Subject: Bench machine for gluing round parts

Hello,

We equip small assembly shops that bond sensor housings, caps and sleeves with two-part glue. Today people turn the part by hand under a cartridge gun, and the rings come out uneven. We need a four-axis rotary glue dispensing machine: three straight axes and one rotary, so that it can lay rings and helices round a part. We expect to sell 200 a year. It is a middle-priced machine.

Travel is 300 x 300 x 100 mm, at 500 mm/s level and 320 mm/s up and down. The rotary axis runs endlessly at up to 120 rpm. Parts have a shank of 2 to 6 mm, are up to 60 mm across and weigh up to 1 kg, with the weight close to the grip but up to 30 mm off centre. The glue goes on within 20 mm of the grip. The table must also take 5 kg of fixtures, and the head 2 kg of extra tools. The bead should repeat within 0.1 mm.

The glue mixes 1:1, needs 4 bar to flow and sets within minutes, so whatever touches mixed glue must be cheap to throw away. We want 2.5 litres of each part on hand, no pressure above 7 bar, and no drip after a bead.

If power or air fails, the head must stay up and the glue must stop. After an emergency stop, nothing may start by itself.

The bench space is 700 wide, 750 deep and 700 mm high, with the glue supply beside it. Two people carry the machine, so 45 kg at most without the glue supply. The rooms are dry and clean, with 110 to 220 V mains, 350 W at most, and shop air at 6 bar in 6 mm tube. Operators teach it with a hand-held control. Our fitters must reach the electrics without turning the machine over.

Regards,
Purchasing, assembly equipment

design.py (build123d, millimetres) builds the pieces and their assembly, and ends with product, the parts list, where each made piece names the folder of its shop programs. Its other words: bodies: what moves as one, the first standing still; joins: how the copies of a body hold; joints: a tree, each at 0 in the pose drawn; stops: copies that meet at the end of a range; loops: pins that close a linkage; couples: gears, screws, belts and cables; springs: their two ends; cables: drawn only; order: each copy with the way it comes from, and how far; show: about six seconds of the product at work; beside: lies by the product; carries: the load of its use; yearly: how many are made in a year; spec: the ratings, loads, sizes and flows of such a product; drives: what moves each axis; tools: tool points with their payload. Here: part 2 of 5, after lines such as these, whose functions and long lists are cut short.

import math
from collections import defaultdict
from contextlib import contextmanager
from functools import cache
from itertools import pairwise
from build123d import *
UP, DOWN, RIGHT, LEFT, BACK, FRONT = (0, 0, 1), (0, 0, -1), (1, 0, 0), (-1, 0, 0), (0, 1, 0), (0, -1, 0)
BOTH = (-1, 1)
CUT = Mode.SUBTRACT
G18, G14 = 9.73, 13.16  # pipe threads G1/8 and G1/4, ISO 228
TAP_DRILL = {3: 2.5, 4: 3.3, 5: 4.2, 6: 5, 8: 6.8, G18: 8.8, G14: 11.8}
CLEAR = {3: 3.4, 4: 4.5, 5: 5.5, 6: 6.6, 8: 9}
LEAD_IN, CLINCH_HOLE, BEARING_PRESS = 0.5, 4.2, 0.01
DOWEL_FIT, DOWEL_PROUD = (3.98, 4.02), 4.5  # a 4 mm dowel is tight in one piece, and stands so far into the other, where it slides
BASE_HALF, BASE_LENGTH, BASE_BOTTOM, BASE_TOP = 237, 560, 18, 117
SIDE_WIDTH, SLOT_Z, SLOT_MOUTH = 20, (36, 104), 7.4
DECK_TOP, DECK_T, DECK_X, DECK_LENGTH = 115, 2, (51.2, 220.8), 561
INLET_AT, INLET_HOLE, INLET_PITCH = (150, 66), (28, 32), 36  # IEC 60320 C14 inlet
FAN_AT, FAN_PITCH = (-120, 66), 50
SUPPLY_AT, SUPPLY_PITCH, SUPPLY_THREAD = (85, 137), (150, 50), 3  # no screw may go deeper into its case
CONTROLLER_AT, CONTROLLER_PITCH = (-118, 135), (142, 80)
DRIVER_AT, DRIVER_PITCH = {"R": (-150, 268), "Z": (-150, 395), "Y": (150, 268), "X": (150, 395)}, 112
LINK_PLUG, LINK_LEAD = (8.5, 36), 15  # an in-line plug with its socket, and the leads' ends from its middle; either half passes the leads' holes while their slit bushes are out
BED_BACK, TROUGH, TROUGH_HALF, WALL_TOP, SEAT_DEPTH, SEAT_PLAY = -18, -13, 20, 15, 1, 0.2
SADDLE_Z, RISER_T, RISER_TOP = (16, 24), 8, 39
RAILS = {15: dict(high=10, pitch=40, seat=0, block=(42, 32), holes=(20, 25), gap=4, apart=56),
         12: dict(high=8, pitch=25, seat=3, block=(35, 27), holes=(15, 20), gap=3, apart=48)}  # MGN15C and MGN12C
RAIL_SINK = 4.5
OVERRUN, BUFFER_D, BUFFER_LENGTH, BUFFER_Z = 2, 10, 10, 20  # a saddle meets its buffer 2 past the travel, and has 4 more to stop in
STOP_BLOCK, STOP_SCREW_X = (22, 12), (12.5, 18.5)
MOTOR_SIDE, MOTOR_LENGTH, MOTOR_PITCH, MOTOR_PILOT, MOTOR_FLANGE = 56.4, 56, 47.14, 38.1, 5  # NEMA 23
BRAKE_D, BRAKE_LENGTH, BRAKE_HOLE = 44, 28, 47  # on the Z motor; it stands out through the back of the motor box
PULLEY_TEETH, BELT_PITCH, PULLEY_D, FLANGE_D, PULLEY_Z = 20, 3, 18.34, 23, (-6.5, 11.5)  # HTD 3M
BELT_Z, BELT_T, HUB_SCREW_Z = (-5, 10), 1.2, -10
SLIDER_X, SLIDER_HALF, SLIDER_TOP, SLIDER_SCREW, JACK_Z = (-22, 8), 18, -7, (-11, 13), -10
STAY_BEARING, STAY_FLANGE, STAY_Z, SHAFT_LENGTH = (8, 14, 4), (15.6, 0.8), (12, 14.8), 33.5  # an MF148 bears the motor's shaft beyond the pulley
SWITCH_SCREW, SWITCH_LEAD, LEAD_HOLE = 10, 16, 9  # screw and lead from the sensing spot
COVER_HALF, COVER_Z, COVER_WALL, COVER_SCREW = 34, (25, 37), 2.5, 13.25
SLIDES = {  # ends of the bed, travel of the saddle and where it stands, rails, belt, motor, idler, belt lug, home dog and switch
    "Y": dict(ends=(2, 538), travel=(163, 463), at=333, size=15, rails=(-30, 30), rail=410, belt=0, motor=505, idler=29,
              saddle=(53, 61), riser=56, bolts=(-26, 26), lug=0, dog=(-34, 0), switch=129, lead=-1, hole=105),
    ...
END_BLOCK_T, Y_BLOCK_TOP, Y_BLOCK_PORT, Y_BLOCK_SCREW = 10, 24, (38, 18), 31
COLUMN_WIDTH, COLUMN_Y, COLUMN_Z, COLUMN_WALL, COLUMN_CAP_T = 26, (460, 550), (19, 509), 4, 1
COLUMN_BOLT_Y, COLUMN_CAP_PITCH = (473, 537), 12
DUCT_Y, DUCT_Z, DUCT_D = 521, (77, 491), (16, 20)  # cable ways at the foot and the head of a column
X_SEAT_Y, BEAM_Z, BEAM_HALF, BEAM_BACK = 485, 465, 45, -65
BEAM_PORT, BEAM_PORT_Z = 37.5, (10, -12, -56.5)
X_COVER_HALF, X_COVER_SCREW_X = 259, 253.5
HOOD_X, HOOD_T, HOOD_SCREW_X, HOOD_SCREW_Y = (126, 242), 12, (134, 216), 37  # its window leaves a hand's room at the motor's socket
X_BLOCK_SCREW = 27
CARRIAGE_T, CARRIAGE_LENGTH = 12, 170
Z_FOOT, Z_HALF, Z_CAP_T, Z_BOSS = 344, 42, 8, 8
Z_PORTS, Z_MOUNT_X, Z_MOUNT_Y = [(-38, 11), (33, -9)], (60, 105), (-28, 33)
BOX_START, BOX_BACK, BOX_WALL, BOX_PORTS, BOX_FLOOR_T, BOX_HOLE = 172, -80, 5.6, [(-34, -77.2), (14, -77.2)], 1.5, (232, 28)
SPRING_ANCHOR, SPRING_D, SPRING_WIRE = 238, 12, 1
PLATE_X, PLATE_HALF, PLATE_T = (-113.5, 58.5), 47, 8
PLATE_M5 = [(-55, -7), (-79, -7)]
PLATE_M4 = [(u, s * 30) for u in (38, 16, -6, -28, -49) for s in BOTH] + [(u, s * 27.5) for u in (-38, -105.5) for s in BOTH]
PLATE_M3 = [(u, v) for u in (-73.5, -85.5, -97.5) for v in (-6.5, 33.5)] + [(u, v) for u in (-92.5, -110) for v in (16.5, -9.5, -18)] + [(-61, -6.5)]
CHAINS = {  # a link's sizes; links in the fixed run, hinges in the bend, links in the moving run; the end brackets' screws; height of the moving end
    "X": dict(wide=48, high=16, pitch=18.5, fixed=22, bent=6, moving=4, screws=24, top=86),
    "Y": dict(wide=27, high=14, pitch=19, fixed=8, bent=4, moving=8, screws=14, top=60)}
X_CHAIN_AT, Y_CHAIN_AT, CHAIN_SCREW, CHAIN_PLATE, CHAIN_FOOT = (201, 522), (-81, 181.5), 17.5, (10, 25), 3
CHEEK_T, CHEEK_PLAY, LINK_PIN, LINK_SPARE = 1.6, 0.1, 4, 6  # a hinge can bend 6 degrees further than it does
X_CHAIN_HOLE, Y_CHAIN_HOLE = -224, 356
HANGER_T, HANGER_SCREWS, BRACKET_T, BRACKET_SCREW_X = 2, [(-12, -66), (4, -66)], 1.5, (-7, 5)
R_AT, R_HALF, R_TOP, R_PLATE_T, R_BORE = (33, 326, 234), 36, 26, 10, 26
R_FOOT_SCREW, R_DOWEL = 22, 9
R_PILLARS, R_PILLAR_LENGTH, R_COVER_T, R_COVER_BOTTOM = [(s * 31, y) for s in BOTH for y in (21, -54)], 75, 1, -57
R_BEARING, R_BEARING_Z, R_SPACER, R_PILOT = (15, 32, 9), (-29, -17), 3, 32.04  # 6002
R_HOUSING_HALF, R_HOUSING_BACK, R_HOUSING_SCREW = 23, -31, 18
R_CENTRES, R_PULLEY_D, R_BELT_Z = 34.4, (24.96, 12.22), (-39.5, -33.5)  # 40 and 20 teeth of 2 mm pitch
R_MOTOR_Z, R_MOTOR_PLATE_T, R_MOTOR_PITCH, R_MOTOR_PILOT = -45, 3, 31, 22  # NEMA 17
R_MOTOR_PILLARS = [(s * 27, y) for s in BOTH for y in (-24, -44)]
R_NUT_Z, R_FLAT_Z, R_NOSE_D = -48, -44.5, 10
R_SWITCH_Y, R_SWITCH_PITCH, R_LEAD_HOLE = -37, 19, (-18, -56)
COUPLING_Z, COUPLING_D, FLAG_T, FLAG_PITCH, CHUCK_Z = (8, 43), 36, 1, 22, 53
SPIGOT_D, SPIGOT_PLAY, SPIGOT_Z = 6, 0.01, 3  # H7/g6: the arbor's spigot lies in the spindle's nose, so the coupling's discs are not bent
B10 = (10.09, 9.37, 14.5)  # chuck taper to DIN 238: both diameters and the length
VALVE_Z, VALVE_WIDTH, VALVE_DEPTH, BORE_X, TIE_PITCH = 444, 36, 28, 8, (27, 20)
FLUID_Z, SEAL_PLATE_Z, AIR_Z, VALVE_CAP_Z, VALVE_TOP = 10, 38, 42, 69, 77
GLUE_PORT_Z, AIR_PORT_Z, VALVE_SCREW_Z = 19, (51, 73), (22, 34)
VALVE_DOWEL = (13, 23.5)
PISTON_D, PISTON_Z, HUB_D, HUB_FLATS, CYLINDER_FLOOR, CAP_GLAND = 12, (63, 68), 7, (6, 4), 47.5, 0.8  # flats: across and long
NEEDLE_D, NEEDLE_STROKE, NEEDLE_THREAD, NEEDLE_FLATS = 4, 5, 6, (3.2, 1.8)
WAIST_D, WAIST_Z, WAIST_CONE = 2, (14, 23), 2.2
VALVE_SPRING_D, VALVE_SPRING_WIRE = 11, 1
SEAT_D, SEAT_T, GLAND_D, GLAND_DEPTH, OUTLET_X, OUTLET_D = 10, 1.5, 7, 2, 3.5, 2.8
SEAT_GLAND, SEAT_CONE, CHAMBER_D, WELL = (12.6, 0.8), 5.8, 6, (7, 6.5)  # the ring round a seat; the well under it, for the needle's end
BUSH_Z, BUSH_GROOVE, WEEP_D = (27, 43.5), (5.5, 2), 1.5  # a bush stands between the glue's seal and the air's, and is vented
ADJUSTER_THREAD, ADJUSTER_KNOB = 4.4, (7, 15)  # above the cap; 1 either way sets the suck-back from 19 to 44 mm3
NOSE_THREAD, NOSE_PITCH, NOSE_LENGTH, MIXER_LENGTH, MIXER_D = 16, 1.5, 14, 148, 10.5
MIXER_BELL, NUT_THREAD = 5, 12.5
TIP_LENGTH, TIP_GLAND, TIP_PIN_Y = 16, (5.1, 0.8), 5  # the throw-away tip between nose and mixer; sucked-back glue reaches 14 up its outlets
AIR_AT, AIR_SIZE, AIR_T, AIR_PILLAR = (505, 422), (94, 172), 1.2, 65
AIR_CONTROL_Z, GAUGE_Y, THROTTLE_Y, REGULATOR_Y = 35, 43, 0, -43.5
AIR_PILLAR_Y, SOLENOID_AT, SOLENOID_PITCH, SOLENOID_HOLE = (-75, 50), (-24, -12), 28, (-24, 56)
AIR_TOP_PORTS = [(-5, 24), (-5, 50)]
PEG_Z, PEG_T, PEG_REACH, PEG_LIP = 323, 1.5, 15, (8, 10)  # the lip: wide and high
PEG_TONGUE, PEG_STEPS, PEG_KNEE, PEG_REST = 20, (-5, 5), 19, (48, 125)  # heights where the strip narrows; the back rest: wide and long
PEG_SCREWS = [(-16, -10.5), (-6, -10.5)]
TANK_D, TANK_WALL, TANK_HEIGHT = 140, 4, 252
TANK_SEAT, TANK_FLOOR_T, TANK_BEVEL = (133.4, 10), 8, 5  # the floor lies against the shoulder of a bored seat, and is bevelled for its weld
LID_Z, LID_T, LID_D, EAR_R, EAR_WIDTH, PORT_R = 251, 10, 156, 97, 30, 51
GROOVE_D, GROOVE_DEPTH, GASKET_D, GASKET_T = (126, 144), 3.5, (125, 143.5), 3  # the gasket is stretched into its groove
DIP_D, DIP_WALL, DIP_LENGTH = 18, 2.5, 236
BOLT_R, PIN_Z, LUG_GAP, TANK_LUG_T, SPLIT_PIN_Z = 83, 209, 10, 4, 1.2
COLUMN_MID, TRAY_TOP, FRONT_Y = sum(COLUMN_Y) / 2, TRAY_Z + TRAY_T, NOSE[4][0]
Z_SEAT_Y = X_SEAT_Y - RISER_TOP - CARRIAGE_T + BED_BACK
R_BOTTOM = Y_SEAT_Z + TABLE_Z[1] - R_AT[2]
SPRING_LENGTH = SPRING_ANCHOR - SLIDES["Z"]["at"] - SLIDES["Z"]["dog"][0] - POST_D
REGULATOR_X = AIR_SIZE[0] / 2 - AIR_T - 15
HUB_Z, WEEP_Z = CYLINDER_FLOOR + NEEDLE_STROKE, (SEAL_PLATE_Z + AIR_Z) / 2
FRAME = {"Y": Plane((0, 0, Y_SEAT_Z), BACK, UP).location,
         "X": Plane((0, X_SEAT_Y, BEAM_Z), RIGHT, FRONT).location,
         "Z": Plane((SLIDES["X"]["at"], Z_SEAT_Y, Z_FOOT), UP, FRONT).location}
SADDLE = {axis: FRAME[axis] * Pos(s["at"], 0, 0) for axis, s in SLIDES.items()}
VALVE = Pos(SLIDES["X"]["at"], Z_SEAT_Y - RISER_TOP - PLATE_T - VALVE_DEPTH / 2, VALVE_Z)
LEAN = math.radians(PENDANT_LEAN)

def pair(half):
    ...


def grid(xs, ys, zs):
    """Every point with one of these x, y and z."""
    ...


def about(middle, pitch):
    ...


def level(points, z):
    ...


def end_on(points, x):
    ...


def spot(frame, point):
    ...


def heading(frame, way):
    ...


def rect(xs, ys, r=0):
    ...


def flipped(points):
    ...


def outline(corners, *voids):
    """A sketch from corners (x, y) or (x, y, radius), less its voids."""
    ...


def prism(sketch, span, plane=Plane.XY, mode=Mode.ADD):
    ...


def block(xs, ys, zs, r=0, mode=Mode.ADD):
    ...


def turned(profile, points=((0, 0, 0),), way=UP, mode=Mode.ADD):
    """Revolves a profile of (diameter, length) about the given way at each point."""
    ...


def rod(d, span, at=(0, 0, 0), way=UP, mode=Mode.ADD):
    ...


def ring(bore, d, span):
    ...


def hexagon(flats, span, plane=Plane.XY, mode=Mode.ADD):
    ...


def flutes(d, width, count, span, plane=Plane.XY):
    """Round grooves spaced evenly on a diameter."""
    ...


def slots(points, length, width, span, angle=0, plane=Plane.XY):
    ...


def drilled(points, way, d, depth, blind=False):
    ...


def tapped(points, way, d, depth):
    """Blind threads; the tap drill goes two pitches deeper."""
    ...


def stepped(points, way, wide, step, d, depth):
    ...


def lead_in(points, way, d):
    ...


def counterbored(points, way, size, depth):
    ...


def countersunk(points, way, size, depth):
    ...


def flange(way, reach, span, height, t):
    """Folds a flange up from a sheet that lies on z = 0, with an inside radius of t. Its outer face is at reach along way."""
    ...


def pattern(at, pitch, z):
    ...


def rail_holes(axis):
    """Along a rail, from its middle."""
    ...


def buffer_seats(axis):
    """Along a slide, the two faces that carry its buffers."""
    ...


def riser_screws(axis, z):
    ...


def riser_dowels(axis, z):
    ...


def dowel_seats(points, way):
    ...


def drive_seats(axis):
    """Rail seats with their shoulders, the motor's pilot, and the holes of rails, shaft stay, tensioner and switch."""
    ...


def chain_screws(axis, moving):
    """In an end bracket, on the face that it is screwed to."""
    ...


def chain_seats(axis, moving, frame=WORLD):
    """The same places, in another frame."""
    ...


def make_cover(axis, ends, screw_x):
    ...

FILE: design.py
def peg_plan(foot, stretch=0):
    """Back rest, tongue and lip, seen from the front; in the flat the lip lies further out by the stretch."""
    rest, tongue, lip, (low, top) = PEG_REST[0] / 2, PEG_TONGUE / 2, PEG_LIP[0] / 2, PEG_STEPS
    half = [(rest, foot), (rest, low, 2), (tongue, low, 1), (tongue, top + stretch), (lip, top + stretch, 1), (lip, PEG_LIP[1] + stretch, 3)]
    return outline(half + flipped(half))


def make_peg():
    """Lies on the column, y up from the tongue. The lip keeps the handle on, and the back rest takes the push on the keys."""
    t, (wide, long), high = PEG_T, PEG_REST, PEG_LIP[1]
    y, z = -PEG_KNEE - long * math.cos(LEAN), t + long * math.sin(LEAN)
    section = [(y, z), (y - t * math.sin(LEAN), z - t * math.cos(LEAN)), (-PEG_KNEE - t * math.tan(LEAN / 2), 0, 2 * t), (0, 0, 2 * t), (0, PEG_REACH, t),
               (high, PEG_REACH), (high, PEG_REACH + t), (-t, PEG_REACH + t, 2 * t), (-t, t, t), (-PEG_KNEE, t, t)]
    with BuildPart() as p:
        prism(outline(section), about(0, wide), Plane.YZ)
        prism(peg_plan(y - t), (0, z), mode=Mode.INTERSECT)
        drilled(level(PEG_SCREWS, 0), UP, CLEAR[3], t)
    return p.part


def make_column_cap():
    with BuildPart() as p:
        block(pair(COLUMN_WIDTH / 2), about(0, COLUMN_Y[1] - COLUMN_Y[0]), (0, COLUMN_CAP_T), 2.5)
        drilled(grid(about(0, COLUMN_CAP_PITCH), 0, 0), UP, CLEAR[3], COLUMN_CAP_T)
    return p.part


def beam_section():
    """A channel for the rails and the belt in front, and a closed chamber for the motor and the cables behind."""
    shelf, inner = RAILS[12]["seat"] + SEAT_DEPTH, BEAM_HALF - 3.5
    half = [(BEAM_HALF, BEAM_BACK, 2), (BEAM_HALF, WALL_TOP, 1), (inner, WALL_TOP), (inner, shelf), (TROUGH_HALF, shelf), (TROUGH_HALF, TROUGH)]
    chamber = [(33, BEAM_BACK + 3, 1), (33, BEAM_BACK + 13, 2), (inner, BEAM_BACK + 13, 1), (inner, BED_BACK, 1)]
    void = rect((31, inner), (-7, -1), 1)
    return outline(half + flipped(half), chamber + flipped(chamber), void, flipped(void))


def motor_window():
    return outline(rect((HOOD_X[0] + 6, BASE_HALF + 10), pair(30), 5.5))


def stop_blocks():
    return [Pos(x, SLIDES["X"]["rails"][1], 0) * Rot(0, 0, 180 * (x < 0)) for x in buffer_seats("X")]


def stop_screws(z):
    return [spot(place, p) for place in stop_blocks() for p in grid(STOP_SCREW_X, 0, z)]


def make_beam():
    with BuildPart() as p:
        prism(beam_section(), SLIDES["X"]["ends"], Plane.YZ)
        drive_seats("X")
        for side in BOTH:
            tapped(grid(side * BASE_HALF, pair(BEAM_PORT), BEAM_PORT_Z[1:]), (-side, 0, 0), 4, 11)
        tapped(grid(pair(BASE_HALF - END_BLOCK_T / 2), pair(X_BLOCK_SCREW), RAILS[12]["seat"]), DOWN, 3, 6)
        tapped(stop_screws(RAILS[12]["seat"]), DOWN, 3, 10)
        prism(motor_window(), (BEAM_BACK, BEAM_BACK + 3), mode=CUT)
        tapped(grid(HOOD_SCREW_X, pair(HOOD_SCREW_Y), BEAM_BACK), UP, 3, 9)
        drilled(chain_seats("X", False, FRAME["X"]), FRONT, 3, 3.5)
        drilled([(X_CHAIN_HOLE, BEAM_HALF, X_SEAT_Y - DUCT_Y)], FRONT, DUCT_D[1], 3.5)
    return p.part


def make_beam_end_block():
    shelf = RAILS[12]["seat"] + SEAT_DEPTH
    with BuildPart() as p:
        block(pair(END_BLOCK_T / 2), pair(BEAM_HALF - 3.8), (shelf, WALL_TOP))
        drilled(grid(0, pair(X_BLOCK_SCREW), WALL_TOP), DOWN, CLEAR[3], WALL_TOP - shelf)
        drilled(grid(END_BLOCK_T / 2, pair(BEAM_PORT), BEAM_PORT_Z[0]), LEFT, 4, END_BLOCK_T)
    return p.part


def make_stop_block():
    """Stands in the upper rail's seat and carries a buffer."""
    with BuildPart() as p:
        block((0, STOP_BLOCK[0]), about(0, STOP_BLOCK[1]), (RAILS[12]["seat"], SADDLE_Z[1]))
        drilled(grid(STOP_SCREW_X, 0, SADDLE_Z[1]), DOWN, CLEAR[3], SADDLE_Z[1])
        tapped([(0, 0, BUFFER_Z)], RIGHT, 4, 7)
    return p.part


def make_x_cover():
    return make_cover("X", pair(X_COVER_HALF), pair(X_COVER_SCREW_X))


def make_motor_hood():
    with BuildPart() as p:
        block(HOOD_X, pair(42), (-HOOD_T, 0), 4)
        block(about(SLIDES["X"]["motor"], 60), pair(30), (2 - HOOD_T, 0), 5.5, CUT)
        drilled(grid(HOOD_SCREW_X, pair(HOOD_SCREW_Y), 0), DOWN, CLEAR[3], HOOD_T)
    return p.part


def make_carriage_plate():
    low, top = Z_FOOT - BEAM_Z, RISER_TOP + CARRIAGE_T
    with BuildPart() as p:
        block(pair(Z_HALF), (low, low + CARRIAGE_LENGTH), (RISER_TOP, top))
        counterbored(riser_screws("X", top), DOWN, 4, CARRIAGE_T)
        dowel_seats(riser_dowels("X", RISER_TOP), UP)
        drilled([(-y, low + x, top) for x in Z_MOUNT_X for y in Z_MOUNT_Y], DOWN, 4, CARRIAGE_T)
    return p.part


# ---------------------------------------------------------------- head

def z_housing_section():
    shelf = SLIDES["Z"]["belt"] + TROUGH_HALF
    side = [(Z_HALF, BED_BACK, 1), *[p for z in (-8, 4) for p in ((Z_HALF, z - 1.5), (Z_HALF - 0.8, z), (Z_HALF, z + 1.5))], (Z_HALF, WALL_TOP, 1)]
    inside = [(37, WALL_TOP), (37, SEAT_DEPTH), (shelf, SEAT_DEPTH), (shelf, TROUGH), (-38, TROUGH), (-38, 7), (-34.5, 7), (-34.5, WALL_TOP)]
    return outline(side + inside + flipped(side))


def make_z_housing():
    s = SLIDES["Z"]
    with BuildPart() as p:
        prism(z_housing_section(), s["ends"], Plane.YZ)
        drive_seats("Z")
        for x, way in zip(s["ends"], (RIGHT, LEFT)):
            tapped(end_on(Z_PORTS, x), way, 3, 9)
        countersunk(grid(Z_MOUNT_X, Z_MOUNT_Y[0], TROUGH), DOWN, 4, TROUGH - BED_BACK)
        drilled(grid(Z_MOUNT_X, Z_MOUNT_Y[1], SEAT_DEPTH), DOWN, CLEAR[4], SEAT_DEPTH - BED_BACK)
        countersunk([(SPRING_ANCHOR, s["dog"][1], BED_BACK)], UP, 3, TROUGH - BED_BACK)
    return p.part


def make_z_cap(top):
    """Closes an end of the Z housing; the boss on its inner face takes a buffer and the cover's screws."""
    out, back, front = (1 if top else -1), (BOX_BACK if top else BED_BACK - CARRIAGE_T), COVER_Z[1]
    half = [(Z_HALF, back, 2), (Z_HALF, WALL_TOP, 2), (COVER_HALF, WALL_TOP + 3, 6), (COVER_HALF, front - 5, 3), (COVER_HALF - 5, front, 3)]
    with BuildPart() as p:
        prism(outline(half + flipped(half)), sorted((0, out * Z_CAP_T)), Plane.YZ)
        prism(outline(rect(pair(20), (BUFFER_Z - BUFFER_D / 2, front - COVER_WALL), 2)), sorted((0, -out * Z_BOSS)), Plane.YZ)
        tapped([(-out * Z_BOSS, 0 if top else SLIDES["Z"]["belt"], BUFFER_Z)], (out, 0, 0), 4, 7.5)  # the lower buffer stands clear of the tensioner's screws
        tapped(grid(-out * Z_BOSS / 2, pair(COVER_SCREW), front - COVER_WALL), DOWN, 3, 7)
        countersunk(end_on(Z_PORTS, out * Z_CAP_T), (-out, 0, 0), 3, Z_CAP_T)
        if top:
            drilled(end_on(HANGER_SCREWS, 0), RIGHT, 3, Z_CAP_T)
            drilled(end_on(BOX_PORTS, 0), RIGHT, 3.2, Z_CAP_T)
        else:
            counterbored([(-Z_CAP_T, SLIDES["Z"]["belt"], JACK_Z)], RIGHT, 3, Z_CAP_T)
    return p.part


def z_cover_screw_x():
    return (Z_BOSS / 2, SLIDES["Z"]["ends"][1] - Z_BOSS / 2)


def make_z_cover():
    return make_cover("Z", SLIDES["Z"]["ends"], z_cover_screw_x())


def motor_box_section():
    ribs = [p for z in (-66, -50, -34) for p in ((Z_HALF, z - 3), (Z_HALF - 0.8, z - 2), (Z_HALF - 0.8, z + 2), (Z_HALF, z + 3))]
    half = [(Z_HALF, BOX_BACK, 2), *ribs, (Z_HALF, BED_BACK), (Z_HALF - 3.3, BED_BACK), (Z_HALF - 3.3, BOX_BACK + BOX_WALL)]
    return outline(half + flipped(half))


def brake_opening():
    return (SLIDES["Z"]["motor"], SLIDES["Z"]["belt"], BOX_BACK)


def make_motor_box():
    ends = (BOX_START, SLIDES["Z"]["ends"][1])
    with BuildPart() as p:
        prism(motor_box_section(), ends, Plane.YZ)
        for x, way in zip(ends, (RIGHT, LEFT)):
            tapped(end_on(BOX_PORTS, x), way, 3, 9)
        drilled([(*BOX_HOLE, BOX_BACK)], UP, 14, BOX_WALL)
        drilled([brake_opening()], UP, BRAKE_HOLE, BOX_WALL)
    return p.part


def make_motor_box_floor():
    with BuildPart() as p:
        block(pair(Z_HALF), (BOX_BACK, BED_BACK - 0.2), (0, BOX_FLOOR_T), 2)
        drilled(level(BOX_PORTS, 0), UP, 3.2, BOX_FLOOR_T)
    return p.part


def hanger_chain_screws():
    return [p[1:] for p in chain_seats("X", True, FRAME["Z"])]


def make_chain_hanger():
    with BuildPart() as p:
        block((-18, 10), (Z_SEAT_Y - X_CHAIN_AT[1] - CHAINS["X"]["wide"] / 2, -60), (0, HANGER_T), 3)
        drilled(level(HANGER_SCREWS + hanger_chain_screws(), 0), UP, CLEAR[3], HANGER_T)
    return p.part


def make_z_spring():
    with BuildPart() as p:
        ring(SPRING_D - 2 * SPRING_WIRE, SPRING_D, (0, SPRING_LENGTH))
    return p.part


def make_tool_plate():
    top, valve = RISER_TOP + PLATE_T, [(VALVE_Z + z - Z_FOOT - SLIDES["Z"]["at"], 0) for z in VALVE_SCREW_Z]
    with BuildPart() as p:
        block(PLATE_X, pair(PLATE_HALF), (RISER_TOP, top), 4)
        counterbored(riser_screws("Z", top), DOWN, 4, PLATE_T)
        dowel_seats(riser_dowels("Z", RISER_TOP), UP)
        drilled([spot(SADDLE["Z"].inverse() * VALVE, p) for p in valve_dowels()], DOWN, DOWEL_FIT[0], PLATE_T)
        for size, points in ((3, PLATE_M3 + valve), (4, PLATE_M4), (5, PLATE_M5)):
            drilled(level(points, top), DOWN, size, PLATE_T)
    return p.part


# ---------------------------------------------------------------- rotary unit

def make_rotary_plate():
    with BuildPart() as p:
        block(pair(R_HALF), (R_BOTTOM, R_TOP), (-R_PLATE_T, 0))
        stepped([(0, 0, -R_PLATE_T)], UP, R_PILOT, R_BEARING_Z[1] + R_BEARING[2] + R_PLATE_T, R_BORE, R_PLATE_T)
        lead_in([(0, 0, -R_PLATE_T)], UP, R_PILOT)
        drilled(grid(pair(R_HOUSING_SCREW), pair(R_HOUSING_SCREW), 0), DOWN, 4, R_PLATE_T)
        drilled(level(R_PILLARS, 0), DOWN, CLEAR[3], R_PLATE_T)
        drilled([(*R_LEAD_HOLE, 0)], DOWN, LEAD_HOLE, R_PLATE_T)
        drilled(grid(about(0, R_SWITCH_PITCH), R_SWITCH_Y, 0), DOWN, 3, R_PLATE_T)
        tapped(level(R_MOTOR_PILLARS, -R_PLATE_T), UP, 3, 6.5)
        tapped(grid(pair(R_FOOT_SCREW), R_BOTTOM, -R_PLATE_T / 2), BACK, 5, 13)
        drilled(grid(pair(R_DOWEL), R_BOTTOM, -R_PLATE_T / 2), BACK, DOWEL_FIT[1], 8, blind=True)
    return p.part


def make_bearing_housing():
    length, bore = -R_PLATE_T - R_HOUSING_BACK, R_BEARING[1]
    with BuildPart() as p:
        block(pair(R_HOUSING_HALF), pair(R_HOUSING_HALF), (R_HOUSING_BACK, -R_PLATE_T), 3)
        stepped([(0, 0, -R_PLATE_T)], DOWN, bore, -R_PLATE_T - R_BEARING_Z[0], bore - 4, length)
        lead_in([(0, 0, -R_PLATE_T)], DOWN, bore)
        drilled(grid(pair(R_HOUSING_SCREW), pair(R_HOUSING_SCREW), -R_PLATE_T), DOWN, CLEAR[4], length)
    return p.part


def make_spindle():
    seat, collar, nose, tail = R_BEARING[0], R_BEARING_Z[1] + R_BEARING[2], COUPLING_Z[0] + 15, R_NUT_Z - 7
    with BuildPart() as p:
        turned([(0, tail), (seat - 1.6, tail), (seat, tail + 0.8), (seat, collar), (19, collar), (19, collar + 3),
                (R_NOSE_D, collar + 3), (R_NOSE_D, nose - 0.5), (R_NOSE_D - 1, nose), (0, nose)])
        block(pair(6), (seat / 2 - 0.5, seat), about(R_FLAT_Z, 4), mode=CUT)  # flat for the pulley's set screw
        drilled([(0, 0, nose)], DOWN, SPIGOT_D - 0.2, nose - SPIGOT_Z + 3, True)
        drilled([(0, 0, nose)], DOWN, SPIGOT_D, nose - SPIGOT_Z + 1)  # reamed for the arbor's spigot
        lead_in([(0, 0, nose)], DOWN, SPIGOT_D)
    return p.part


def make_spacer(bore, d):
    with BuildPart() as p:
        ring(bore, d, (0, R_SPACER))
    return p.part


def make_inner_spacer():
    return make_spacer(R_BEARING[0] + 0.1, 19)


def make_outer_spacer():
    return make_spacer(R_BEARING[1] - 4, R_BEARING[1] - 0.2)


def make_arbor():
    a, b, spigot = COUPLING_Z[1] - 15, COUPLING_Z[1], SPIGOT_D - SPIGOT_PLAY
    with BuildPart() as p:  # the chuck's end is a B10 taper, DIN 238
        turned([(0, a), (R_NOSE_D - 1, a), (R_NOSE_D, a + 0.5), (R_NOSE_D, b), (18, b), (18, b + 5), (B10[0], b + 5), (B10[0], CHUCK_Z), (B10[1], CHUCK_Z + B10[2]), (0, CHUCK_Z + B10[2])])
        turned([(0, SPIGOT_Z), (spigot - 2 * LEAD_IN, SPIGOT_Z), (spigot, SPIGOT_Z + LEAD_IN), (spigot, a), (0, a)])
    return p.part


def make_motor_plate():
    with BuildPart() as p:
        block(pair(33), (-R_CENTRES - 21, -R_CENTRES + 21), (0, R_MOTOR_PLATE_T))
        chamfer(p.edges().filter_by(Axis.Z).group_by(Axis.Y)[0], 8.5)
        drilled([(0, -R_CENTRES, 0)], UP, R_MOTOR_PILOT + 0.3, R_MOTOR_PLATE_T)
        drilled(pattern((0, -R_CENTRES), (R_MOTOR_PITCH, R_MOTOR_PITCH), 0), UP, CLEAR[3], R_MOTOR_PLATE_T)
        slots(R_MOTOR_PILLARS, 5.4, CLEAR[3], (0, R_MOTOR_PLATE_T), 90)  # to tension the belt
    return p.part


def make_rotary_cover():
    """Lies on its top; x runs from the plate to the closed end."""
    t, reach, high = R_COVER_T, R_PILLAR_LENGTH + R_COVER_T, R_TOP - R_COVER_BOTTOM
    with BuildPart() as p:
        block((0, reach - 2 * t), pair(R_HALF - 2 * t), (0, t))
        for way in (FRONT, BACK):
            flange(way, R_HALF, (0, reach - 2.2 * t), high, t)
        flange(RIGHT, reach, pair(R_HALF - 2.2 * t), high, t)
        drilled([(reach, x, R_TOP - y) for x, y in R_PILLARS], LEFT, CLEAR[3], t)
    return p.part


def make_flag():
    with BuildPart() as p:
        with BuildSketch() as blank:
            Circle(15)
            Rectangle(31, 6, align=(Align.MIN, Align.CENTER))
            fillet(blank.vertices().filter_by(lambda v: abs(v.Y) > 1), 1)
            Circle(R_NOSE_D / 2 + 0.25, mode=CUT)
        extrude(amount=FLAG_T)
        drilled(grid(about(0, FLAG_PITCH), 0, 0), UP, CLEAR[3], FLAG_T)
    return p.part


# ---------------------------------------------------------------- valve

def valve_block(span):
    with BuildSketch() as sketch:
        Rectangle(VALVE_WIDTH, VALVE_DEPTH)
        chamfer(sketch.vertices(), 1.5)
    prism(sketch.sketch, span)


def bores(z):
    return grid(pair(BORE_X), 0, z)


def ties(z):
    return pattern((0, 0), TIE_PITCH, z)


def valve_dowels():
    return grid(pair(VALVE_DOWEL[0]), VALVE_DEPTH / 2, VALVE_DOWEL[1])


def spanner_flats(across, span):
    for side in BOTH:
        block(pair(across), sorted((side * across / 2, side * across)), span, mode=CUT)


def make_manifold():
    """Leads the two streams, still apart, to the nose that carries the mixer."""
    mid, d, tip = FLUID_Z / 2, NOSE_THREAD, -NOSE_LENGTH
    with BuildPart() as p:
        valve_block((0, FLUID_Z))
        turned([(0, tip), (d - 2, tip), (d, tip + 1), (d, -4), (13.5, -4), (13.5, 0), (0, 0)])
        counterbored(ties(0), UP, 3, FLUID_Z)
        drilled(bores(FLUID_Z), DOWN, *WELL)
        drilled(grid(pair(OUTLET_X), 0, tip), UP, OUTLET_D, NOSE_LENGTH + mid + 1.5, blind=True)
        drilled(grid(0, pair(TIP_PIN_Y), tip), UP, 1.98, 5.5, blind=True)
        for side in BOTH:  # cross passages, plugged
            reach = VALVE_WIDTH / 2 - OUTLET_X
            turned([(0, 0), (4, 0), (4, 5.5), (3.3, 5.5), (3.3, reach), (0, reach + 1)], [(side * VALVE_WIDTH / 2, 0, mid)], (-side, 0, 0), CUT)
    return p.part


def make_fluid_block():
    with BuildPart() as p:
        valve_block((FLUID_Z, SEAL_PLATE_Z))
        stepped(bores(SEAL_PLATE_Z), DOWN, GLAND_D, SEAL_PLATE_Z - BUSH_Z[0] + GLAND_DEPTH, CHAMBER_D, SEAL_PLATE_Z - FLUID_Z)
        lead_in(bores(SEAL_PLATE_Z), DOWN, GLAND_D)
        drilled(bores(FLUID_Z), UP, *SEAT_GLAND)
        stepped(bores(FLUID_Z), UP, SEAT_D, SEAT_T, GLAND_D, SEAT_T + GLAND_DEPTH)
        lead_in(bores(FLUID_Z + SEAT_T), UP, GLAND_D)
        dowel_seats(valve_dowels(), FRONT)
        for side in BOTH:
            turned([(0, 0), (G18, 0), (G18, 5.5), (TAP_DRILL[G18], 5.5), (TAP_DRILL[G18], 7.5), (0, 7.5)], [(side * VALVE_WIDTH / 2, 0, GLUE_PORT_Z)], (-side, 0, 0), CUT)
        tapped(ties(SEAL_PLATE_Z), DOWN, 3, 8)
        tapped(ties(FLUID_Z), UP, 3, 7)
        counterbored(grid(0, -VALVE_DEPTH / 2, VALVE_SCREW_Z), BACK, 3, VALVE_DEPTH)
    return p.part


def make_seal_plate():
    with BuildPart() as p:
        valve_block((SEAL_PLATE_Z, AIR_Z))
        drilled(bores(AIR_Z), DOWN, GLAND_D + 0.1, AIR_Z - SEAL_PLATE_Z)
        for side in BOTH:  # weep holes: a worn seal tells here, before glue reaches the cylinder
            drilled([(side * VALVE_WIDTH / 2, 0, WEEP_Z)], (-side, 0, 0), WEEP_D, VALVE_WIDTH / 2 - BORE_X)
        drilled(ties(AIR_Z), DOWN, CLEAR[3], AIR_Z - SEAL_PLATE_Z)
    return p.part


def make_air_body():
    with BuildPart() as p:
        valve_block((AIR_Z, VALVE_CAP_Z))
        stepped(bores(VALVE_CAP_Z), DOWN, PISTON_D + 2.5, CAP_GLAND, PISTON_D, VALVE_CAP_Z - CYLINDER_FLOOR)
        lead_in(bores(VALVE_CAP_Z - CAP_GLAND), DOWN, PISTON_D)
        stepped(bores(AIR_Z), UP, GLAND_D, BUSH_Z[1] - AIR_Z + GLAND_DEPTH, NEEDLE_D + 0.3, 7)
        lead_in(bores(AIR_Z), UP, GLAND_D)
        drilled(ties(VALVE_CAP_Z), DOWN, CLEAR[3], VALVE_CAP_Z - AIR_Z)
        for side in BOTH:
            drilled([(side * VALVE_WIDTH / 2, 0, AIR_PORT_Z[0])], (-side, 0, 0), 5, 6)
    return p.part


def make_valve_cap():
    t = VALVE_TOP - VALVE_CAP_Z
    with BuildPart() as p:
        valve_block((VALVE_CAP_Z, VALVE_TOP))
        drilled(bores(VALVE_TOP), DOWN, 4, t)
        drilled(ties(VALVE_TOP), DOWN, CLEAR[3], t)
        for side in BOTH:
            tapped([(side * VALVE_WIDTH / 2, 0, AIR_PORT_Z[1])], (-side, 0, 0), 5, 4.2)
        drilled(grid(pair(BORE_X + 4.8), 0, VALVE_CAP_Z), UP, 1.5, t / 2)
    return p.part


def make_piston():
    """Its hub guides the spring, and ends the opening stroke on the cylinder's floor."""
    (a, b), d = PISTON_Z, PISTON_D - 0.2
    low, high = about((a + b) / 2, 2)
    with BuildPart() as p:
        turned([(0, HUB_Z), (HUB_D, HUB_Z), (HUB_D, a), (d - 0.6, a), (d, a + 0.3), (d, low), (9.5, low), (9.5, high), (d, high), (d, b - 0.3), (d - 0.6, b), (0, b)])
        tapped([(0, 0, HUB_Z)], UP, 3, NEEDLE_THREAD + 1)
        spanner_flats(HUB_FLATS[0], (HUB_Z, HUB_Z + HUB_FLATS[1]))
    return p.part


def make_needle():
    d, (a, b), top = NEEDLE_D, WAIST_Z, HUB_Z + NEEDLE_THREAD
    with BuildPart() as p:
        turned([(0, FLUID_Z), (d - 0.6, FLUID_Z), (d, FLUID_Z + 0.6), (d, a), (WAIST_D, a + WAIST_CONE), (WAIST_D, b - WAIST_CONE), (d, b),
                (d, HUB_Z), (2.3, HUB_Z), (2.3, HUB_Z + 1.1), (3, HUB_Z + 1.1), (3, top - 0.4), (2.2, top), (0, top)])
        spanner_flats(NEEDLE_FLATS[0], (HUB_Z - NEEDLE_FLATS[1], HUB_Z))
    return p.part


def make_needle_bush():
    """Guides the needle on the dry side, keeps both seals in, and lines up fluid block, seal plate and air body."""
    (a, b), d, bore, (low, high) = BUSH_Z, GLAND_D - 0.06, NEEDLE_D + 0.1, about(WEEP_Z, BUSH_GROOVE[1])
    with BuildPart() as p:
        turned([(bore, a), (d, a), (d, low), (BUSH_GROOVE[0], low), (BUSH_GROOVE[0], high), (d, high), (d, b), (bore, b)])
        rod(WEEP_D, pair(d), (0, 0, WEEP_Z), RIGHT, CUT)
    return p.part


def make_valve_spring():
    with BuildPart() as p:
        ring(VALVE_SPRING_D - 2 * VALVE_SPRING_WIRE, VALVE_SPRING_D, (0, PISTON_Z[0] - CYLINDER_FLOOR))
    return p.part


def make_seat():
    """Backs the lowest seal; its cone leads the needle's end into it."""
    d, bore = SEAT_D - 0.05, NEEDLE_D + 0.2
    with BuildPart() as p:
        turned([(SEAT_CONE, 0), (d, 0), (d, SEAT_T), (bore, SEAT_T), (bore, (SEAT_CONE - bore) / 2)])
    return p.part

def make_adjuster():
    """Its tip ends the piston's way up, and so sets the suck-back."""
    tip, neck, top = PISTON_Z[1], VALVE_TOP + ADJUSTER_KNOB[0], VALVE_TOP + ADJUSTER_KNOB[1]
    with BuildPart() as p:
        turned([(0, tip), (3.4, tip), (4, tip + 0.3), (4, neck), (9, neck), (9, top - 0.6), (7.8, top), (0, top)])
    return p.part


def make_nose_tip():
    """Leads the streams on to the mixer, and is thrown away with it: mixed glue that is sucked back stays in here."""
    top = -NOSE_LENGTH
    with BuildPart() as p:
        rod(NOSE_THREAD - 2, (top - TIP_LENGTH, top))
        stepped(grid(pair(OUTLET_X), 0, top), DOWN, *TIP_GLAND, OUTLET_D, TIP_LENGTH)
        drilled(grid(0, pair(TIP_PIN_Y), top), DOWN, 2.2, 4, blind=True)
    return p.part


def make_mixer_nut():
    top, seat = -4, -NOSE_LENGTH - TIP_LENGTH - MIXER_BELL
    with BuildPart() as p:
        turned([(11, seat - 5), (15, seat - 5), (21, seat + 4), (21, top - 6), (24, top - 6), (24, top - 1), (22, top), (11, top)])
        stepped([(0, 0, top)], DOWN, NOSE_THREAD, NUT_THREAD, NOSE_THREAD - NOSE_PITCH, top - seat)
    return p.part


# ---------------------------------------------------------------- air box and tanks

def make_air_box():
    (a, b), t = (v / 2 for v in AIR_SIZE), AIR_T
    with BuildPart() as p:
        block(pair(a - 2 * t), pair(b - 2 * t), (0, t))
        for way, reach, half in ((RIGHT, a, b), (LEFT, a, b), (BACK, b, a), (FRONT, b, a)):
            flange(way, reach, pair(half - 2.2 * t), t + AIR_PILLAR, t)
        for y, d in ((GAUGE_Y, 36.4), (THROTTLE_Y, 10.4), (REGULATOR_Y, 26.4)):
            drilled([(a, y, AIR_CONTROL_Z)], LEFT, d, t)
        drilled([(x, b, z) for x, z in AIR_TOP_PORTS], FRONT, 12.4, t)
        drilled([(REGULATOR_X, -b, AIR_CONTROL_Z)], BACK, 20.4, t)
        drilled(grid(0, AIR_PILLAR_Y, 0), UP, CLEAR[4], t)
        drilled(grid(SOLENOID_AT[0], about(SOLENOID_AT[1], SOLENOID_PITCH), 0), UP, CLEAR[3], t)
        drilled([(*SOLENOID_HOLE, 0)], UP, LEAD_HOLE + 2, t)
        drilled([(COLUMN_MID - X_SEAT_Y + JACK_Z, BEAM_Z - AIR_AT[1], 0)], UP, 7, t)  # for the key of the X belt's jack screw
    return p.part


def make_air_box_lid():
    with BuildPart() as p:
        block(about(0, AIR_SIZE[0]), about(0, AIR_SIZE[1]), (0, AIR_T), 2)
        drilled(grid(0, AIR_PILLAR_Y, 0), UP, CLEAR[4], AIR_T)
    return p.part


def make_tank_shell():
    with BuildPart() as p:
        ring(TANK_D - 2 * TANK_WALL, TANK_D, (0, TANK_HEIGHT))
        drilled([(0, 0, 0)], UP, *TANK_SEAT)
    return p.part


def make_tank_bottom():
    d = TANK_SEAT[0] - 0.4
    with BuildPart() as p:
        turned([(0, 0), (d - 2 * TANK_BEVEL, 0), (d, TANK_BEVEL), (d, TANK_FLOOR_T), (0, TANK_FLOOR_T)])
    return p.part


def make_tank_lug():
    root = round(math.sqrt((TANK_D / 2) ** 2 - (LUG_GAP / 2) ** 2), 1) - BOLT_R + 0.05
    with BuildPart() as p:
        prism(outline([(root, -13), (12, -13, 4), (12, 13, 4), (root, 13)]), (0, TANK_LUG_T))
        drilled([(0, 0, 0)], UP, 8.2, TANK_LUG_T)
    return p.part


def make_tank_pin():
    reach = LUG_GAP + 2 * TANK_LUG_T
    with BuildPart() as p:
        turned([(0, -2.5), (11, -2.5), (12, -2), (12, 0), (7.9, 0), (7.9, reach + 4.4), (6.7, reach + 5), (0, reach + 5)])
        drilled([(-4, 0, reach + SPLIT_PIN_Z)], RIGHT, 2, 8)
    return p.part


def lid_ports():
    """Regulator, vent and relief valve, each between two bolts, and the outlet in the middle."""
    return [(PORT_R * math.cos(a), PORT_R * math.sin(a)) for a in map(math.radians, (-60, 60, 180))] + [(0, 0)]


def make_tank_lid():
    with BuildPart() as p:
        with BuildSketch() as blank:
            Circle(LID_D / 2)
            with PolarLocations(EAR_R - 15, 3):
                Rectangle(30, EAR_WIDTH)
            fillet(blank.vertices().filter_by(lambda v: Vector(v).length > EAR_R), 5)
            fillet(blank.vertices().filter_by(lambda v: Vector(v).length < LID_D / 2 + 1), 15)
            with PolarLocations(BOLT_R + 15, 3):
                SlotCenterToCenter(30, 10, mode=CUT)
        extrude(amount=LID_T)
        turned([(GROOVE_D[0], 0), (GROOVE_D[1], 0), (GROOVE_D[1], GROOVE_DEPTH), (GROOVE_D[0], GROOVE_DEPTH)], mode=CUT)
        drilled(level(lid_ports(), 0), UP, G14, LID_T)
    return p.part


def make_gasket():
    with BuildPart() as p:
        ring(*GASKET_D, (0, GASKET_T))
    return p.part


def make_dip_tube():
    with BuildPart() as p:
        ring(DIP_D - 2 * DIP_WALL, DIP_D, (0, DIP_LENGTH))
    return p.part


# ---------------------------------------------------------------- bought: fasteners, bearings, seals

def make_screw(kind, d, length):
    key = {"Cap": {3: 2.5, 4: 3, 5: 4, 6: 5}, "Set": {3: 1.5, 4: 2}}.get(kind, {3: 2, 4: 2.5})[d]
    head = {"Cap": [(d, 0), (1.5 * d + 1, 0), (1.5 * d + 1, 0.9 * d), (1.35 * d + 0.9, d)],
            "Button": [(d, 0), (1.9 * d, 0), (1.9 * d, 0.08 * d), (1.72 * d, 0.22 * d), (0.9 * d, 0.55 * d)],
            "Countersunk": [(d, -0.62 * d), (2.24 * d, 0)], "Set": [(d, 0)]}[kind]
    top = head[-1][1]
    with BuildPart() as p:
        turned([(0, -length), (0.77 * d, -length), (d, 0.12 * d - length), *head, (0, top)])
        hexagon(key, (top - 0.42 * d, top), mode=CUT)
    return p.part


def make_nut(d, flats, high):
    with BuildPart() as p:
        hexagon(flats, (0, high))
        turned([(d, 0), (flats, 0), (1.2 * flats, 0.06 * flats), (1.2 * flats, high - 0.06 * flats), (flats, high), (d, high)], mode=Mode.INTERSECT)
    return p.part


def make_clinch_nut():
    with BuildPart() as p:
        turned([(3, -0.9), (CLINCH_HOLE, -0.9), (CLINCH_HOLE, 0), (6.3, 0), (6.3, 1.5), (3, 1.5)])
    return p.part


def make_ring(bore, d, high):
    with BuildPart() as p:
        ring(bore, d, (0, high))
    return p.part


def make_o_ring(bore, cord):
    with BuildPart() as p:
        Torus((bore + cord) / 2, cord / 2)
    return p.part


def make_lip_seal():
    """Its lips, with the spring between them, face up."""
    with BuildPart() as p:
        turned([(NEEDLE_D, 0), (GLAND_D, 0), (GLAND_D, 1.3), (GLAND_D - 0.5, GLAND_DEPTH), (NEEDLE_D + 0.5, GLAND_DEPTH), (NEEDLE_D, 1.3)])
        turned([(NEEDLE_D + 1, 1), (GLAND_D - 1, 1), (GLAND_D - 1, GLAND_DEPTH), (NEEDLE_D + 1, GLAND_DEPTH)], mode=CUT)
    return p.part


def make_pillar(d, flats, length, stud=0):
    with BuildPart() as p:
        hexagon(flats, (0, length))
        drilled([(0, 0, length)], DOWN, d, 10)
        if stud:
            rod(d, (-stud, 0))
        else:
            drilled([(0, 0, 0)], UP, d, 10)
    return p.part


def make_slot_nut():
    with BuildPart() as p:
        block(pair(9), pair(6.2), (-6.6, -2))
        block(pair(9), pair(SLOT_MOUTH / 2 - 0.15), (-2, -0.6))
        drilled([(0, 0, 0)], DOWN, 6, 7)
    return p.part


def make_slot_cover():
    lip = SLOT_MOUTH / 2
    half = [(lip - 0.9, -1.2), (lip - 0.9, -3.6), (lip - 0.2, -3.6), (lip + 0.4, -2), (lip, -2), (lip, -0.2)]
    with BuildPart() as p:
        prism(outline(half + flipped(half)), pair(COLUMN_Y[0] / 2 - 0.5), Plane.YZ)
    return p.part


def make_foot():
    with BuildPart() as p:
        turned([(0, 0), (30, 0), (33, 2), (33, 9), (0, 9)])
    return p.part


def make_foot_stud():
    with BuildPart() as p:
        turned([(0, 9), (33, 9), (33, 11), (24, 14), (0, 14)])
        hexagon(17, (14, BASE_BOTTOM))
        rod(8, (BASE_BOTTOM, 30))
    return p.part


def make_ring_lug():
    with BuildPart() as p:
        ring(4.3, 8, (0, 0.8))
        block((3, 9), pair(2), (0, 0.8))
        rod(4, (8, 15), (0, 0, 2.2), RIGHT)
    return p.part


def make_link_plug():  # plug and socket are drawn as one
    d, end = LINK_PLUG[0], LINK_PLUG[1] / 2
    half = [(0, LINK_LEAD), (5, LINK_LEAD), (5, end), (6.5, end), (d, end - 6), (d, 1), (d - 1, 1)]
    with BuildPart() as p:
        turned(half + [(v, -z) for v, z in reversed(half)])
    return p.part


def make_grommet():
    with BuildPart() as p:
        turned([(14, -1.5), (22, -1.5), (22, 0), (18, 0), (18, DECK_T), (22, DECK_T), (22, DECK_T + 1.5), (14, DECK_T + 1.5)])
    return p.part


# ---------------------------------------------------------------- bought: drives

def make_rail(axis):
    size = SLIDES[axis]["size"]
    high = RAILS[size]["high"]
    half = [(size / 2, 0), (size / 2, high - 4), (size / 2 - 1.2, high - 2.8), (size / 2, high - 1.6), (size / 2, high)]
    with BuildPart() as p:
        prism(outline(half + flipped(half)), about(0, SLIDES[axis]["rail"]), Plane.YZ)
        stepped(grid(rail_holes(axis), 0, high), DOWN, 6, RAIL_SINK, 3.5, high)
    return p.part


def make_guide_block(size):
    rail, side = RAILS[size], size / 2 + 0.03
    high, top, (long, wide) = rail["high"], SADDLE_Z[0] - rail["seat"], rail["block"]
    half = [(side, high + 0.03), (side, high - 1.6), (side - 1.2, high - 2.8), (side, high - 4), (side, rail["gap"]), (wide / 2, rail["gap"]), (wide / 2, top)]
    with BuildPart() as p:
        prism(outline(half + flipped(half)), pair(long / 2), Plane.YZ)
        drilled(pattern((0, 0), rail["holes"], top), DOWN, 3, 4.2)
    return p.part


def make_buffer():
    with BuildPart() as p:
        rod(BUFFER_D, (0, BUFFER_LENGTH))
        rod(4, (-6, 0))
    return p.part


def make_motor():
    half = MOTOR_SIDE / 2
    with BuildPart() as p:
        block(pair(half), pair(half), (-MOTOR_LENGTH, 0), 4)
        for x, y, _ in pattern((0, 0), (MOTOR_SIDE, MOTOR_SIDE), 0):
            block(about(x, 19), about(y, 19), (-MOTOR_LENGTH, -MOTOR_FLANGE), 4, CUT)
        rod(MOTOR_PILOT, (0, 1.6))
        block((-half - 4, -half), pair(8), (-40, -32))  # keyed socket
        drilled(pattern((0, 0), (MOTOR_PITCH, MOTOR_PITCH), 0), DOWN, 5, MOTOR_FLANGE)
        turned([(0, -52), (8.1, -52), (8.1, -44.1), (30.2, -44.1), (30.2, -11.9), (8.1, -11.9), (8.1, 2), (0, 2)], mode=CUT)
    return p.part


def make_rotor():
    with BuildPart() as p:
        turned([(0, -51), (8, -51), (8, -44), (30, -44), (30, -12), (8, -12), (8, SHAFT_LENGTH - 0.5), (7, SHAFT_LENGTH), (0, SHAFT_LENGTH)])
        block((3.5, 5), pair(4), (5, 21), mode=CUT)
    return p.part


def make_brake():
    """On the motor's back. Its springs clamp the shaft unless its coil has current."""
    end = -MOTOR_LENGTH - BRAKE_LENGTH
    with BuildPart() as p:
        turned([(0, end), (BRAKE_D - 2, end), (BRAKE_D, end + 1), (BRAKE_D, -MOTOR_LENGTH), (0, -MOTOR_LENGTH)])
        block((-BRAKE_D / 2 - 0.5, 0), pair(4), (end + 4, end + 10))  # keyed socket
    return p.part


def make_stay_bearing(outer):
    (bore, d, wide), (rim, t) = STAY_BEARING, STAY_FLANGE
    race = [(v + 0.1 * outer, t - z) for v, z in ((10, 0), (10, 1.4), (11.2, 2), (10, 2.6), (10, wide))]
    with BuildPart() as p:
        turned(race + ([(d, t - wide), (d, 0), (rim, 0), (rim, t)] if outer else [(bore, t - wide), (bore, t)]))
    return p.part


def make_pulley():
    a, b = PULLEY_Z
    with BuildPart() as p:
        turned([(8, a - 7), (18, a - 7), (18, a), (FLANGE_D, a), (FLANGE_D, a + 1), (PULLEY_D, a + 1), (PULLEY_D, b - 1), (FLANGE_D, b - 1), (FLANGE_D, b), (8, b)])
        drilled([(0, 0, b)], DOWN, 15, 0.8)
        flutes(PULLEY_D - 0.5, 1.9, PULLEY_TEETH, (a + 1, b - 1))
        drilled([(9, 0, HUB_SCREW_Z)], LEFT, 4, 7)
    return p.part


def make_belt(axis):  # its two ends meet in the lug; it is drawn closed and without teeth
    span = SLIDES[axis]["motor"] - SLIDES[axis]["idler"]
    with BuildPart() as p:
        with BuildSketch(Plane.XY.offset(BELT_Z[0])):
            SlotCenterToCenter(span, PULLEY_D + 2 * BELT_T)
            SlotCenterToCenter(span, PULLEY_D, mode=CUT)
        extrude(amount=BELT_Z[1] - BELT_Z[0])
    return p.part


def make_home_switch():
    with BuildPart() as p:
        block((-4, SWITCH_LEAD), pair(4), (0, 6), 1)
        block((6, 14), pair(4), (3.5, 6), mode=CUT)
        drilled([(SWITCH_SCREW, 0, 0)], UP, 3.2, 6)
    return p.part


def make_r_motor():
    with BuildPart() as p:
        block(pair(21.15), pair(21.15), (-38, 0))
        chamfer(p.edges().filter_by(Axis.Z), 4)
        rod(R_MOTOR_PILOT, (0, 2))
        block((-25, -21), pair(8), (-37, -29))  # keyed socket
        drilled(pattern((0, 0), (R_MOTOR_PITCH, R_MOTOR_PITCH), 0), DOWN, 3, 4.5)
        turned([(0, -36), (5.1, -36), (5.1, -29.1), (22.2, -29.1), (22.2, -8.9), (5.1, -8.9), (5.1, 2), (0, 2)], mode=CUT)
    return p.part


def make_r_rotor():
    with BuildPart() as p:
        turned([(0, -35), (5, -35), (5, -29), (22, -29), (22, -9), (5, -9), (5, 23.6), (4.2, 24), (0, 24)])
        block(pair(3), (-3, -2), (8, 24), mode=CUT)
    return p.part


def make_r_pulley(large):
    (a, b), d = (R_BELT_Z[0] - 0.5, R_BELT_Z[1] + 0.5), R_PULLEY_D[not large]
    with BuildPart() as p:
        if large:
            turned([(15, R_NUT_Z), (23, R_NUT_Z), (23, a - 1), (28, a - 1), (28, a), (d, a), (d, b), (28, b), (28, b + 1), (15, b + 1)])
            drilled([(0, 12, R_FLAT_Z)], FRONT, 3, 6)
        else:
            turned([(5, a - 1), (16, a - 1), (16, a), (d, a), (d, b), (16, b), (16, b + 8), (5, b + 8)])
            drilled([(0, -8, b + 4)], BACK, 3, 7)
        flutes(d - 0.3, 1.15, 40 if large else 20, (a, b))
    return p.part


def make_r_belt():  # the teeth are left off
    lean = math.asin((R_PULLEY_D[0] - R_PULLEY_D[1]) / 2 / R_CENTRES)
    with BuildPart() as p:
        with BuildSketch(Plane.XY.offset(R_BELT_Z[0])):
            for grow, mode in ((0.8, Mode.ADD), (0, CUT)):
                big, small = (d / 2 + grow for d in R_PULLEY_D)
                a, b = (big * math.cos(lean), -big * math.sin(lean)), (small * math.cos(lean), -R_CENTRES - small * math.sin(lean))
                with BuildLine():
                    ThreePointArc(a, (0, big), (-a[0], a[1]))
                    Line((-a[0], a[1]), (-b[0], b[1]))
                    ThreePointArc((-b[0], b[1]), (0, -R_CENTRES - small), b)
                    Line(b, a)
                make_face(mode=mode)
        extrude(amount=R_BELT_Z[1] - R_BELT_Z[0])
    return p.part


def make_locknut():
    with BuildPart() as p:
        turned([(15, -5), (25, -5), (25, -1), (21, 0), (15, 0)])
        with PolarLocations(12.5, 4):
            Box(4, 4, 12, mode=CUT)
    return p.part


def coupling_screws():
    """Where the heads of the two clamp screws bear."""
    return grid(-6, 10.5, (COUPLING_Z[0] + 8, COUPLING_Z[1] - 7))


def make_coupling():
    a, b = COUPLING_Z
    with BuildPart() as p:
        for z0, z1 in ((a, a + 16), (b - 16, b)):
            turned([(R_NOSE_D, z0), (COUPLING_D - 1, z0), (COUPLING_D, z0 + 0.5), (COUPLING_D, z1 - 0.5), (COUPLING_D - 1, z1), (R_NOSE_D, z1)])
        ring(14, 29, (a + 16, b - 16))  # the disc pack
        for span in ((a, a + 12), (b - 12, b)):
            block(pair(0.6), (0, COUPLING_D), span, mode=CUT)
        turned([(0, -12), (7.6, -12), (7.6, 0), (4.4, 0), (4.4, 6), (4, 6), (4, 22), (0, 22)], coupling_screws(), RIGHT, CUT)
        drilled(grid(about(0, FLAG_PITCH), 0, a), UP, 3, 6)
        drilled([(-7, 12, b), (7, -12, b), (-12, -7, b), (12, 7, b)], DOWN, 4, 2.5)
    return p.part


def make_chuck():
    with BuildPart() as p:
        turned([(B10[0], 0), (20, 0), (20, 21), (18.5, 21), (18.5, 31), (12, 35), (7, 35), (7, 18), (0, 18), (0, B10[2] + 1), (B10[1], B10[2] + 1), (B10[1], B10[2])])
        for angle in (180, 60, -60):
            way = heading(Rot(0, 0, angle), RIGHT)
            rod(4, (5.5, 10), (0, 0, 26), way, CUT)  # key holes
        with Locations((0, 0, 28)), PolarLocations(2.4, 3):
            Box(3, 2.4, 18)  # jaws
    return p.part


def make_chuck_sleeve():
    with BuildPart() as p:
        turned([(20, 0), (25, 0), (27, 1.5), (27, 20), (23, 22), (20, 22)])
        flutes(28, 3, 12, (0, 12))
        flutes(26, 1.6, 30, (18.5, 22))  # teeth for the key
    return p.part


def make_fork_switch():
    with BuildPart() as p:
        block(pair(3.5), (-10, 12), (0, 14))
        block(pair(13), pair(3.5), (0, 3), 3)
        block(pair(4), (4, 12), (5.5, 9.5), mode=CUT)
        block(pair(2.7), (-10, -9), (6.5, 11.5), mode=CUT)  # keyed socket
        drilled(grid(about(0, R_SWITCH_PITCH), 0, 0), UP, 3.2, 3)
    return p.part


def chain_cheek(c, end=False, drop=0):
    """A side plate round the hinge at the origin; it is cut away where the next link turns."""
    r, pitch = c["high"] / 2, c["pitch"]
    notch = r * math.tan(math.radians(180 / c["bent"] + LINK_SPARE))
    with BuildSketch() as sketch:
        Circle(r)
        if end:
            add(outline([(0, -r), (CHAIN_PLATE[0], -r - drop), (CHAIN_PLATE[1], -r - drop), (CHAIN_PLATE[1], 0), (CHAIN_PLATE[0], r), (0, r)]))
        else:
            add(outline([(0, -r), (pitch - 3.5, -r), (pitch, 0), (pitch - notch, r), (0, r)]))
            with Locations((pitch, 0)):
                Circle(r + 0.2, mode=CUT)
    return sketch.sketch


def chain_layers(c):
    """Across the chain: the outer and the inner cheek."""
    out = c["wide"] / 2
    return (out - CHEEK_T, out), (out - 2 * CHEEK_T - CHEEK_PLAY, out - CHEEK_T - CHEEK_PLAY)


def both_sides(sketch, span):
    for side in BOTH:
        prism(sketch, sorted(side * v for v in span))


def make_chain_link(axis):
    c = CHAINS[axis]
    r, pitch, (outer, inner) = c["high"] / 2, c["pitch"], chain_layers(c)
    rear = chain_cheek(c)
    front = Pos(pitch, 0) * Rot(0, 180, 0) * rear
    with BuildPart() as p:
        both_sides(rear, outer)
        both_sides(front, inner)
        both_sides(outline(rect((r + 0.3, pitch - r - 0.3), pair(r - 0.5))), (inner[1], outer[0]))
        block((5, pitch - 1), (-r, 1.5 - r), pair(inner[0] + 0.5))
        block((pitch / 2 + 1, pitch - 2), (r - 1.5, r), pair(inner[0] + 0.5))
        for side in BOTH:
            rod(LINK_PIN - CHEEK_PLAY, sorted((side * inner[1], side * outer[1])), (pitch, 0, 0))
        rod(LINK_PIN, pair(outer[1]), mode=CUT)
    return p.part


def make_chain_end(axis, moving):
    """End bracket: the moving one has a link's holes, the fixed one its pins."""
    c = CHAINS[axis]
    r, (outer, inner) = c["high"] / 2, chain_layers(c)
    (x, face, _), _ = holes = chain_screws(axis, moving)
    with BuildPart() as p:
        block(about(x, CHAIN_PLATE[1] - CHAIN_PLATE[0]), (face, CHAIN_FOOT - r), pair((outer if moving else inner)[1]))
        if moving:
            both_sides(chain_cheek(c, True, -face - r), outer)
            rod(LINK_PIN, pair(outer[1]), mode=CUT)
        else:
            both_sides(Pos(c["pitch"], 0) * Rot(0, 180, 0) * chain_cheek(c, True), inner)
            for side in BOTH:
                rod(LINK_PIN - CHEEK_PLAY, sorted((side * inner[1], side * outer[1])), (c["pitch"], 0, 0))
        drilled(holes, BACK, CLEAR[3], CHAIN_FOOT - r - face)
    return p.part


# ---------------------------------------------------------------- bought: electrics

def make_supply():
    with BuildPart() as p:
        block(pair(107.5), pair(57.5), (0, 30))
        block((92, 108), pair(56), (18, 30), mode=CUT)
        with Locations((100, 0, 20)), GridLocations(0, 10, 1, 10):
            Box(12, 1.2, 4)  # barriers of the terminal strip
        drilled([(-50, 0, 30)], DOWN, 56, 1.5)
        drilled(pattern((0, 0), SUPPLY_PITCH, 0), UP, 4, SUPPLY_THREAD + 0.5)
    return p.part


def make_driver():
    with BuildPart() as p:
        block(pair(37.75), pair(59), (0, 3))
        block(pair(37.75), pair(51), (3, 34))
        for span in ((-42, -12), (2, 40)):  # plugs: signals; supply and motor
            block((37.75, 46), span, (7, 19))
        with Locations((-12, 0, 34)), GridLocations(7, 0, 6, 1):
            Box(4, 104, 12, mode=CUT)
        drilled(grid(0, about(0, DRIVER_PITCH), 0), UP, CLEAR[3], 3)
    return p.part


def make_controller():
    with BuildPart() as p:
        block(pair(76), pair(45), (0, 3))
        block(pair(66), pair(45), (3, 28))
        block(pair(60), pair(52), (7, 19))  # plugs along both sides
        drilled(pattern((0, 0), CONTROLLER_PITCH, 0), UP, CLEAR[3], 3)
    return p.part


def make_inlet():
    with BuildPart() as p:
        block(pair(22), pair(18), (-3, 0), 4)
        block(about(0, INLET_HOLE[0] - 0.6), about(0, INLET_HOLE[1] - 0.6), (0, 32), 2)
        block(pair(12), (-3, 13), (-3, 12), 3, CUT)
        for x, y in ((-7, 3), (7, 3), (0, 7)):
            block(about(x, 2), about(y, 4), (0, 12))
        drilled(grid(about(0, INLET_PITCH), 0, 0), DOWN, CLEAR[3], 3)
    return p.part


def make_fan():
    with BuildPart() as p:
        block(pair(30), pair(30), (0, 15), 4)
        turned([(26, 0), (57, 0), (57, 15), (26, 15)], mode=CUT)
        with Locations((0, 0, 7.5)), PolarLocations(20.5, 7):
            Box(17.5, 12, 1, rotation=(50, 0, 0))
        drilled(pattern((0, 0), (FAN_PITCH, FAN_PITCH), 0), UP, 4, 15)
    return p.part


def make_button():
    with BuildPart() as p:
        turned([(0, -22), (13, -22), (13, -14), (16, -14), (16, 0), (18.5, 0), (18.5, 0.8), (16, 2), (12.6, 2), (12.6, 1), (12, 1), (12, 2.2), (0, 2.6)])
    return p.part


def make_stop_button():
    with BuildPart() as p:
        turned([(0, -30), (15, -30), (15, -14), (16, -14), (16, 5), (19, 5), (19, 9), (25.5, 11), (25.5, 21), (0, 22)])
        fillet(p.edges().filter_by(GeomType.CIRCLE).sort_by(Axis.Z)[-1], 3)
    return p.part


def make_stop_collar():
    with BuildPart() as p:
        turned([(16.2, 0), (33, 0), (33, 1), (21, 1), (20, 5), (16.2, 5)])
    return p.part
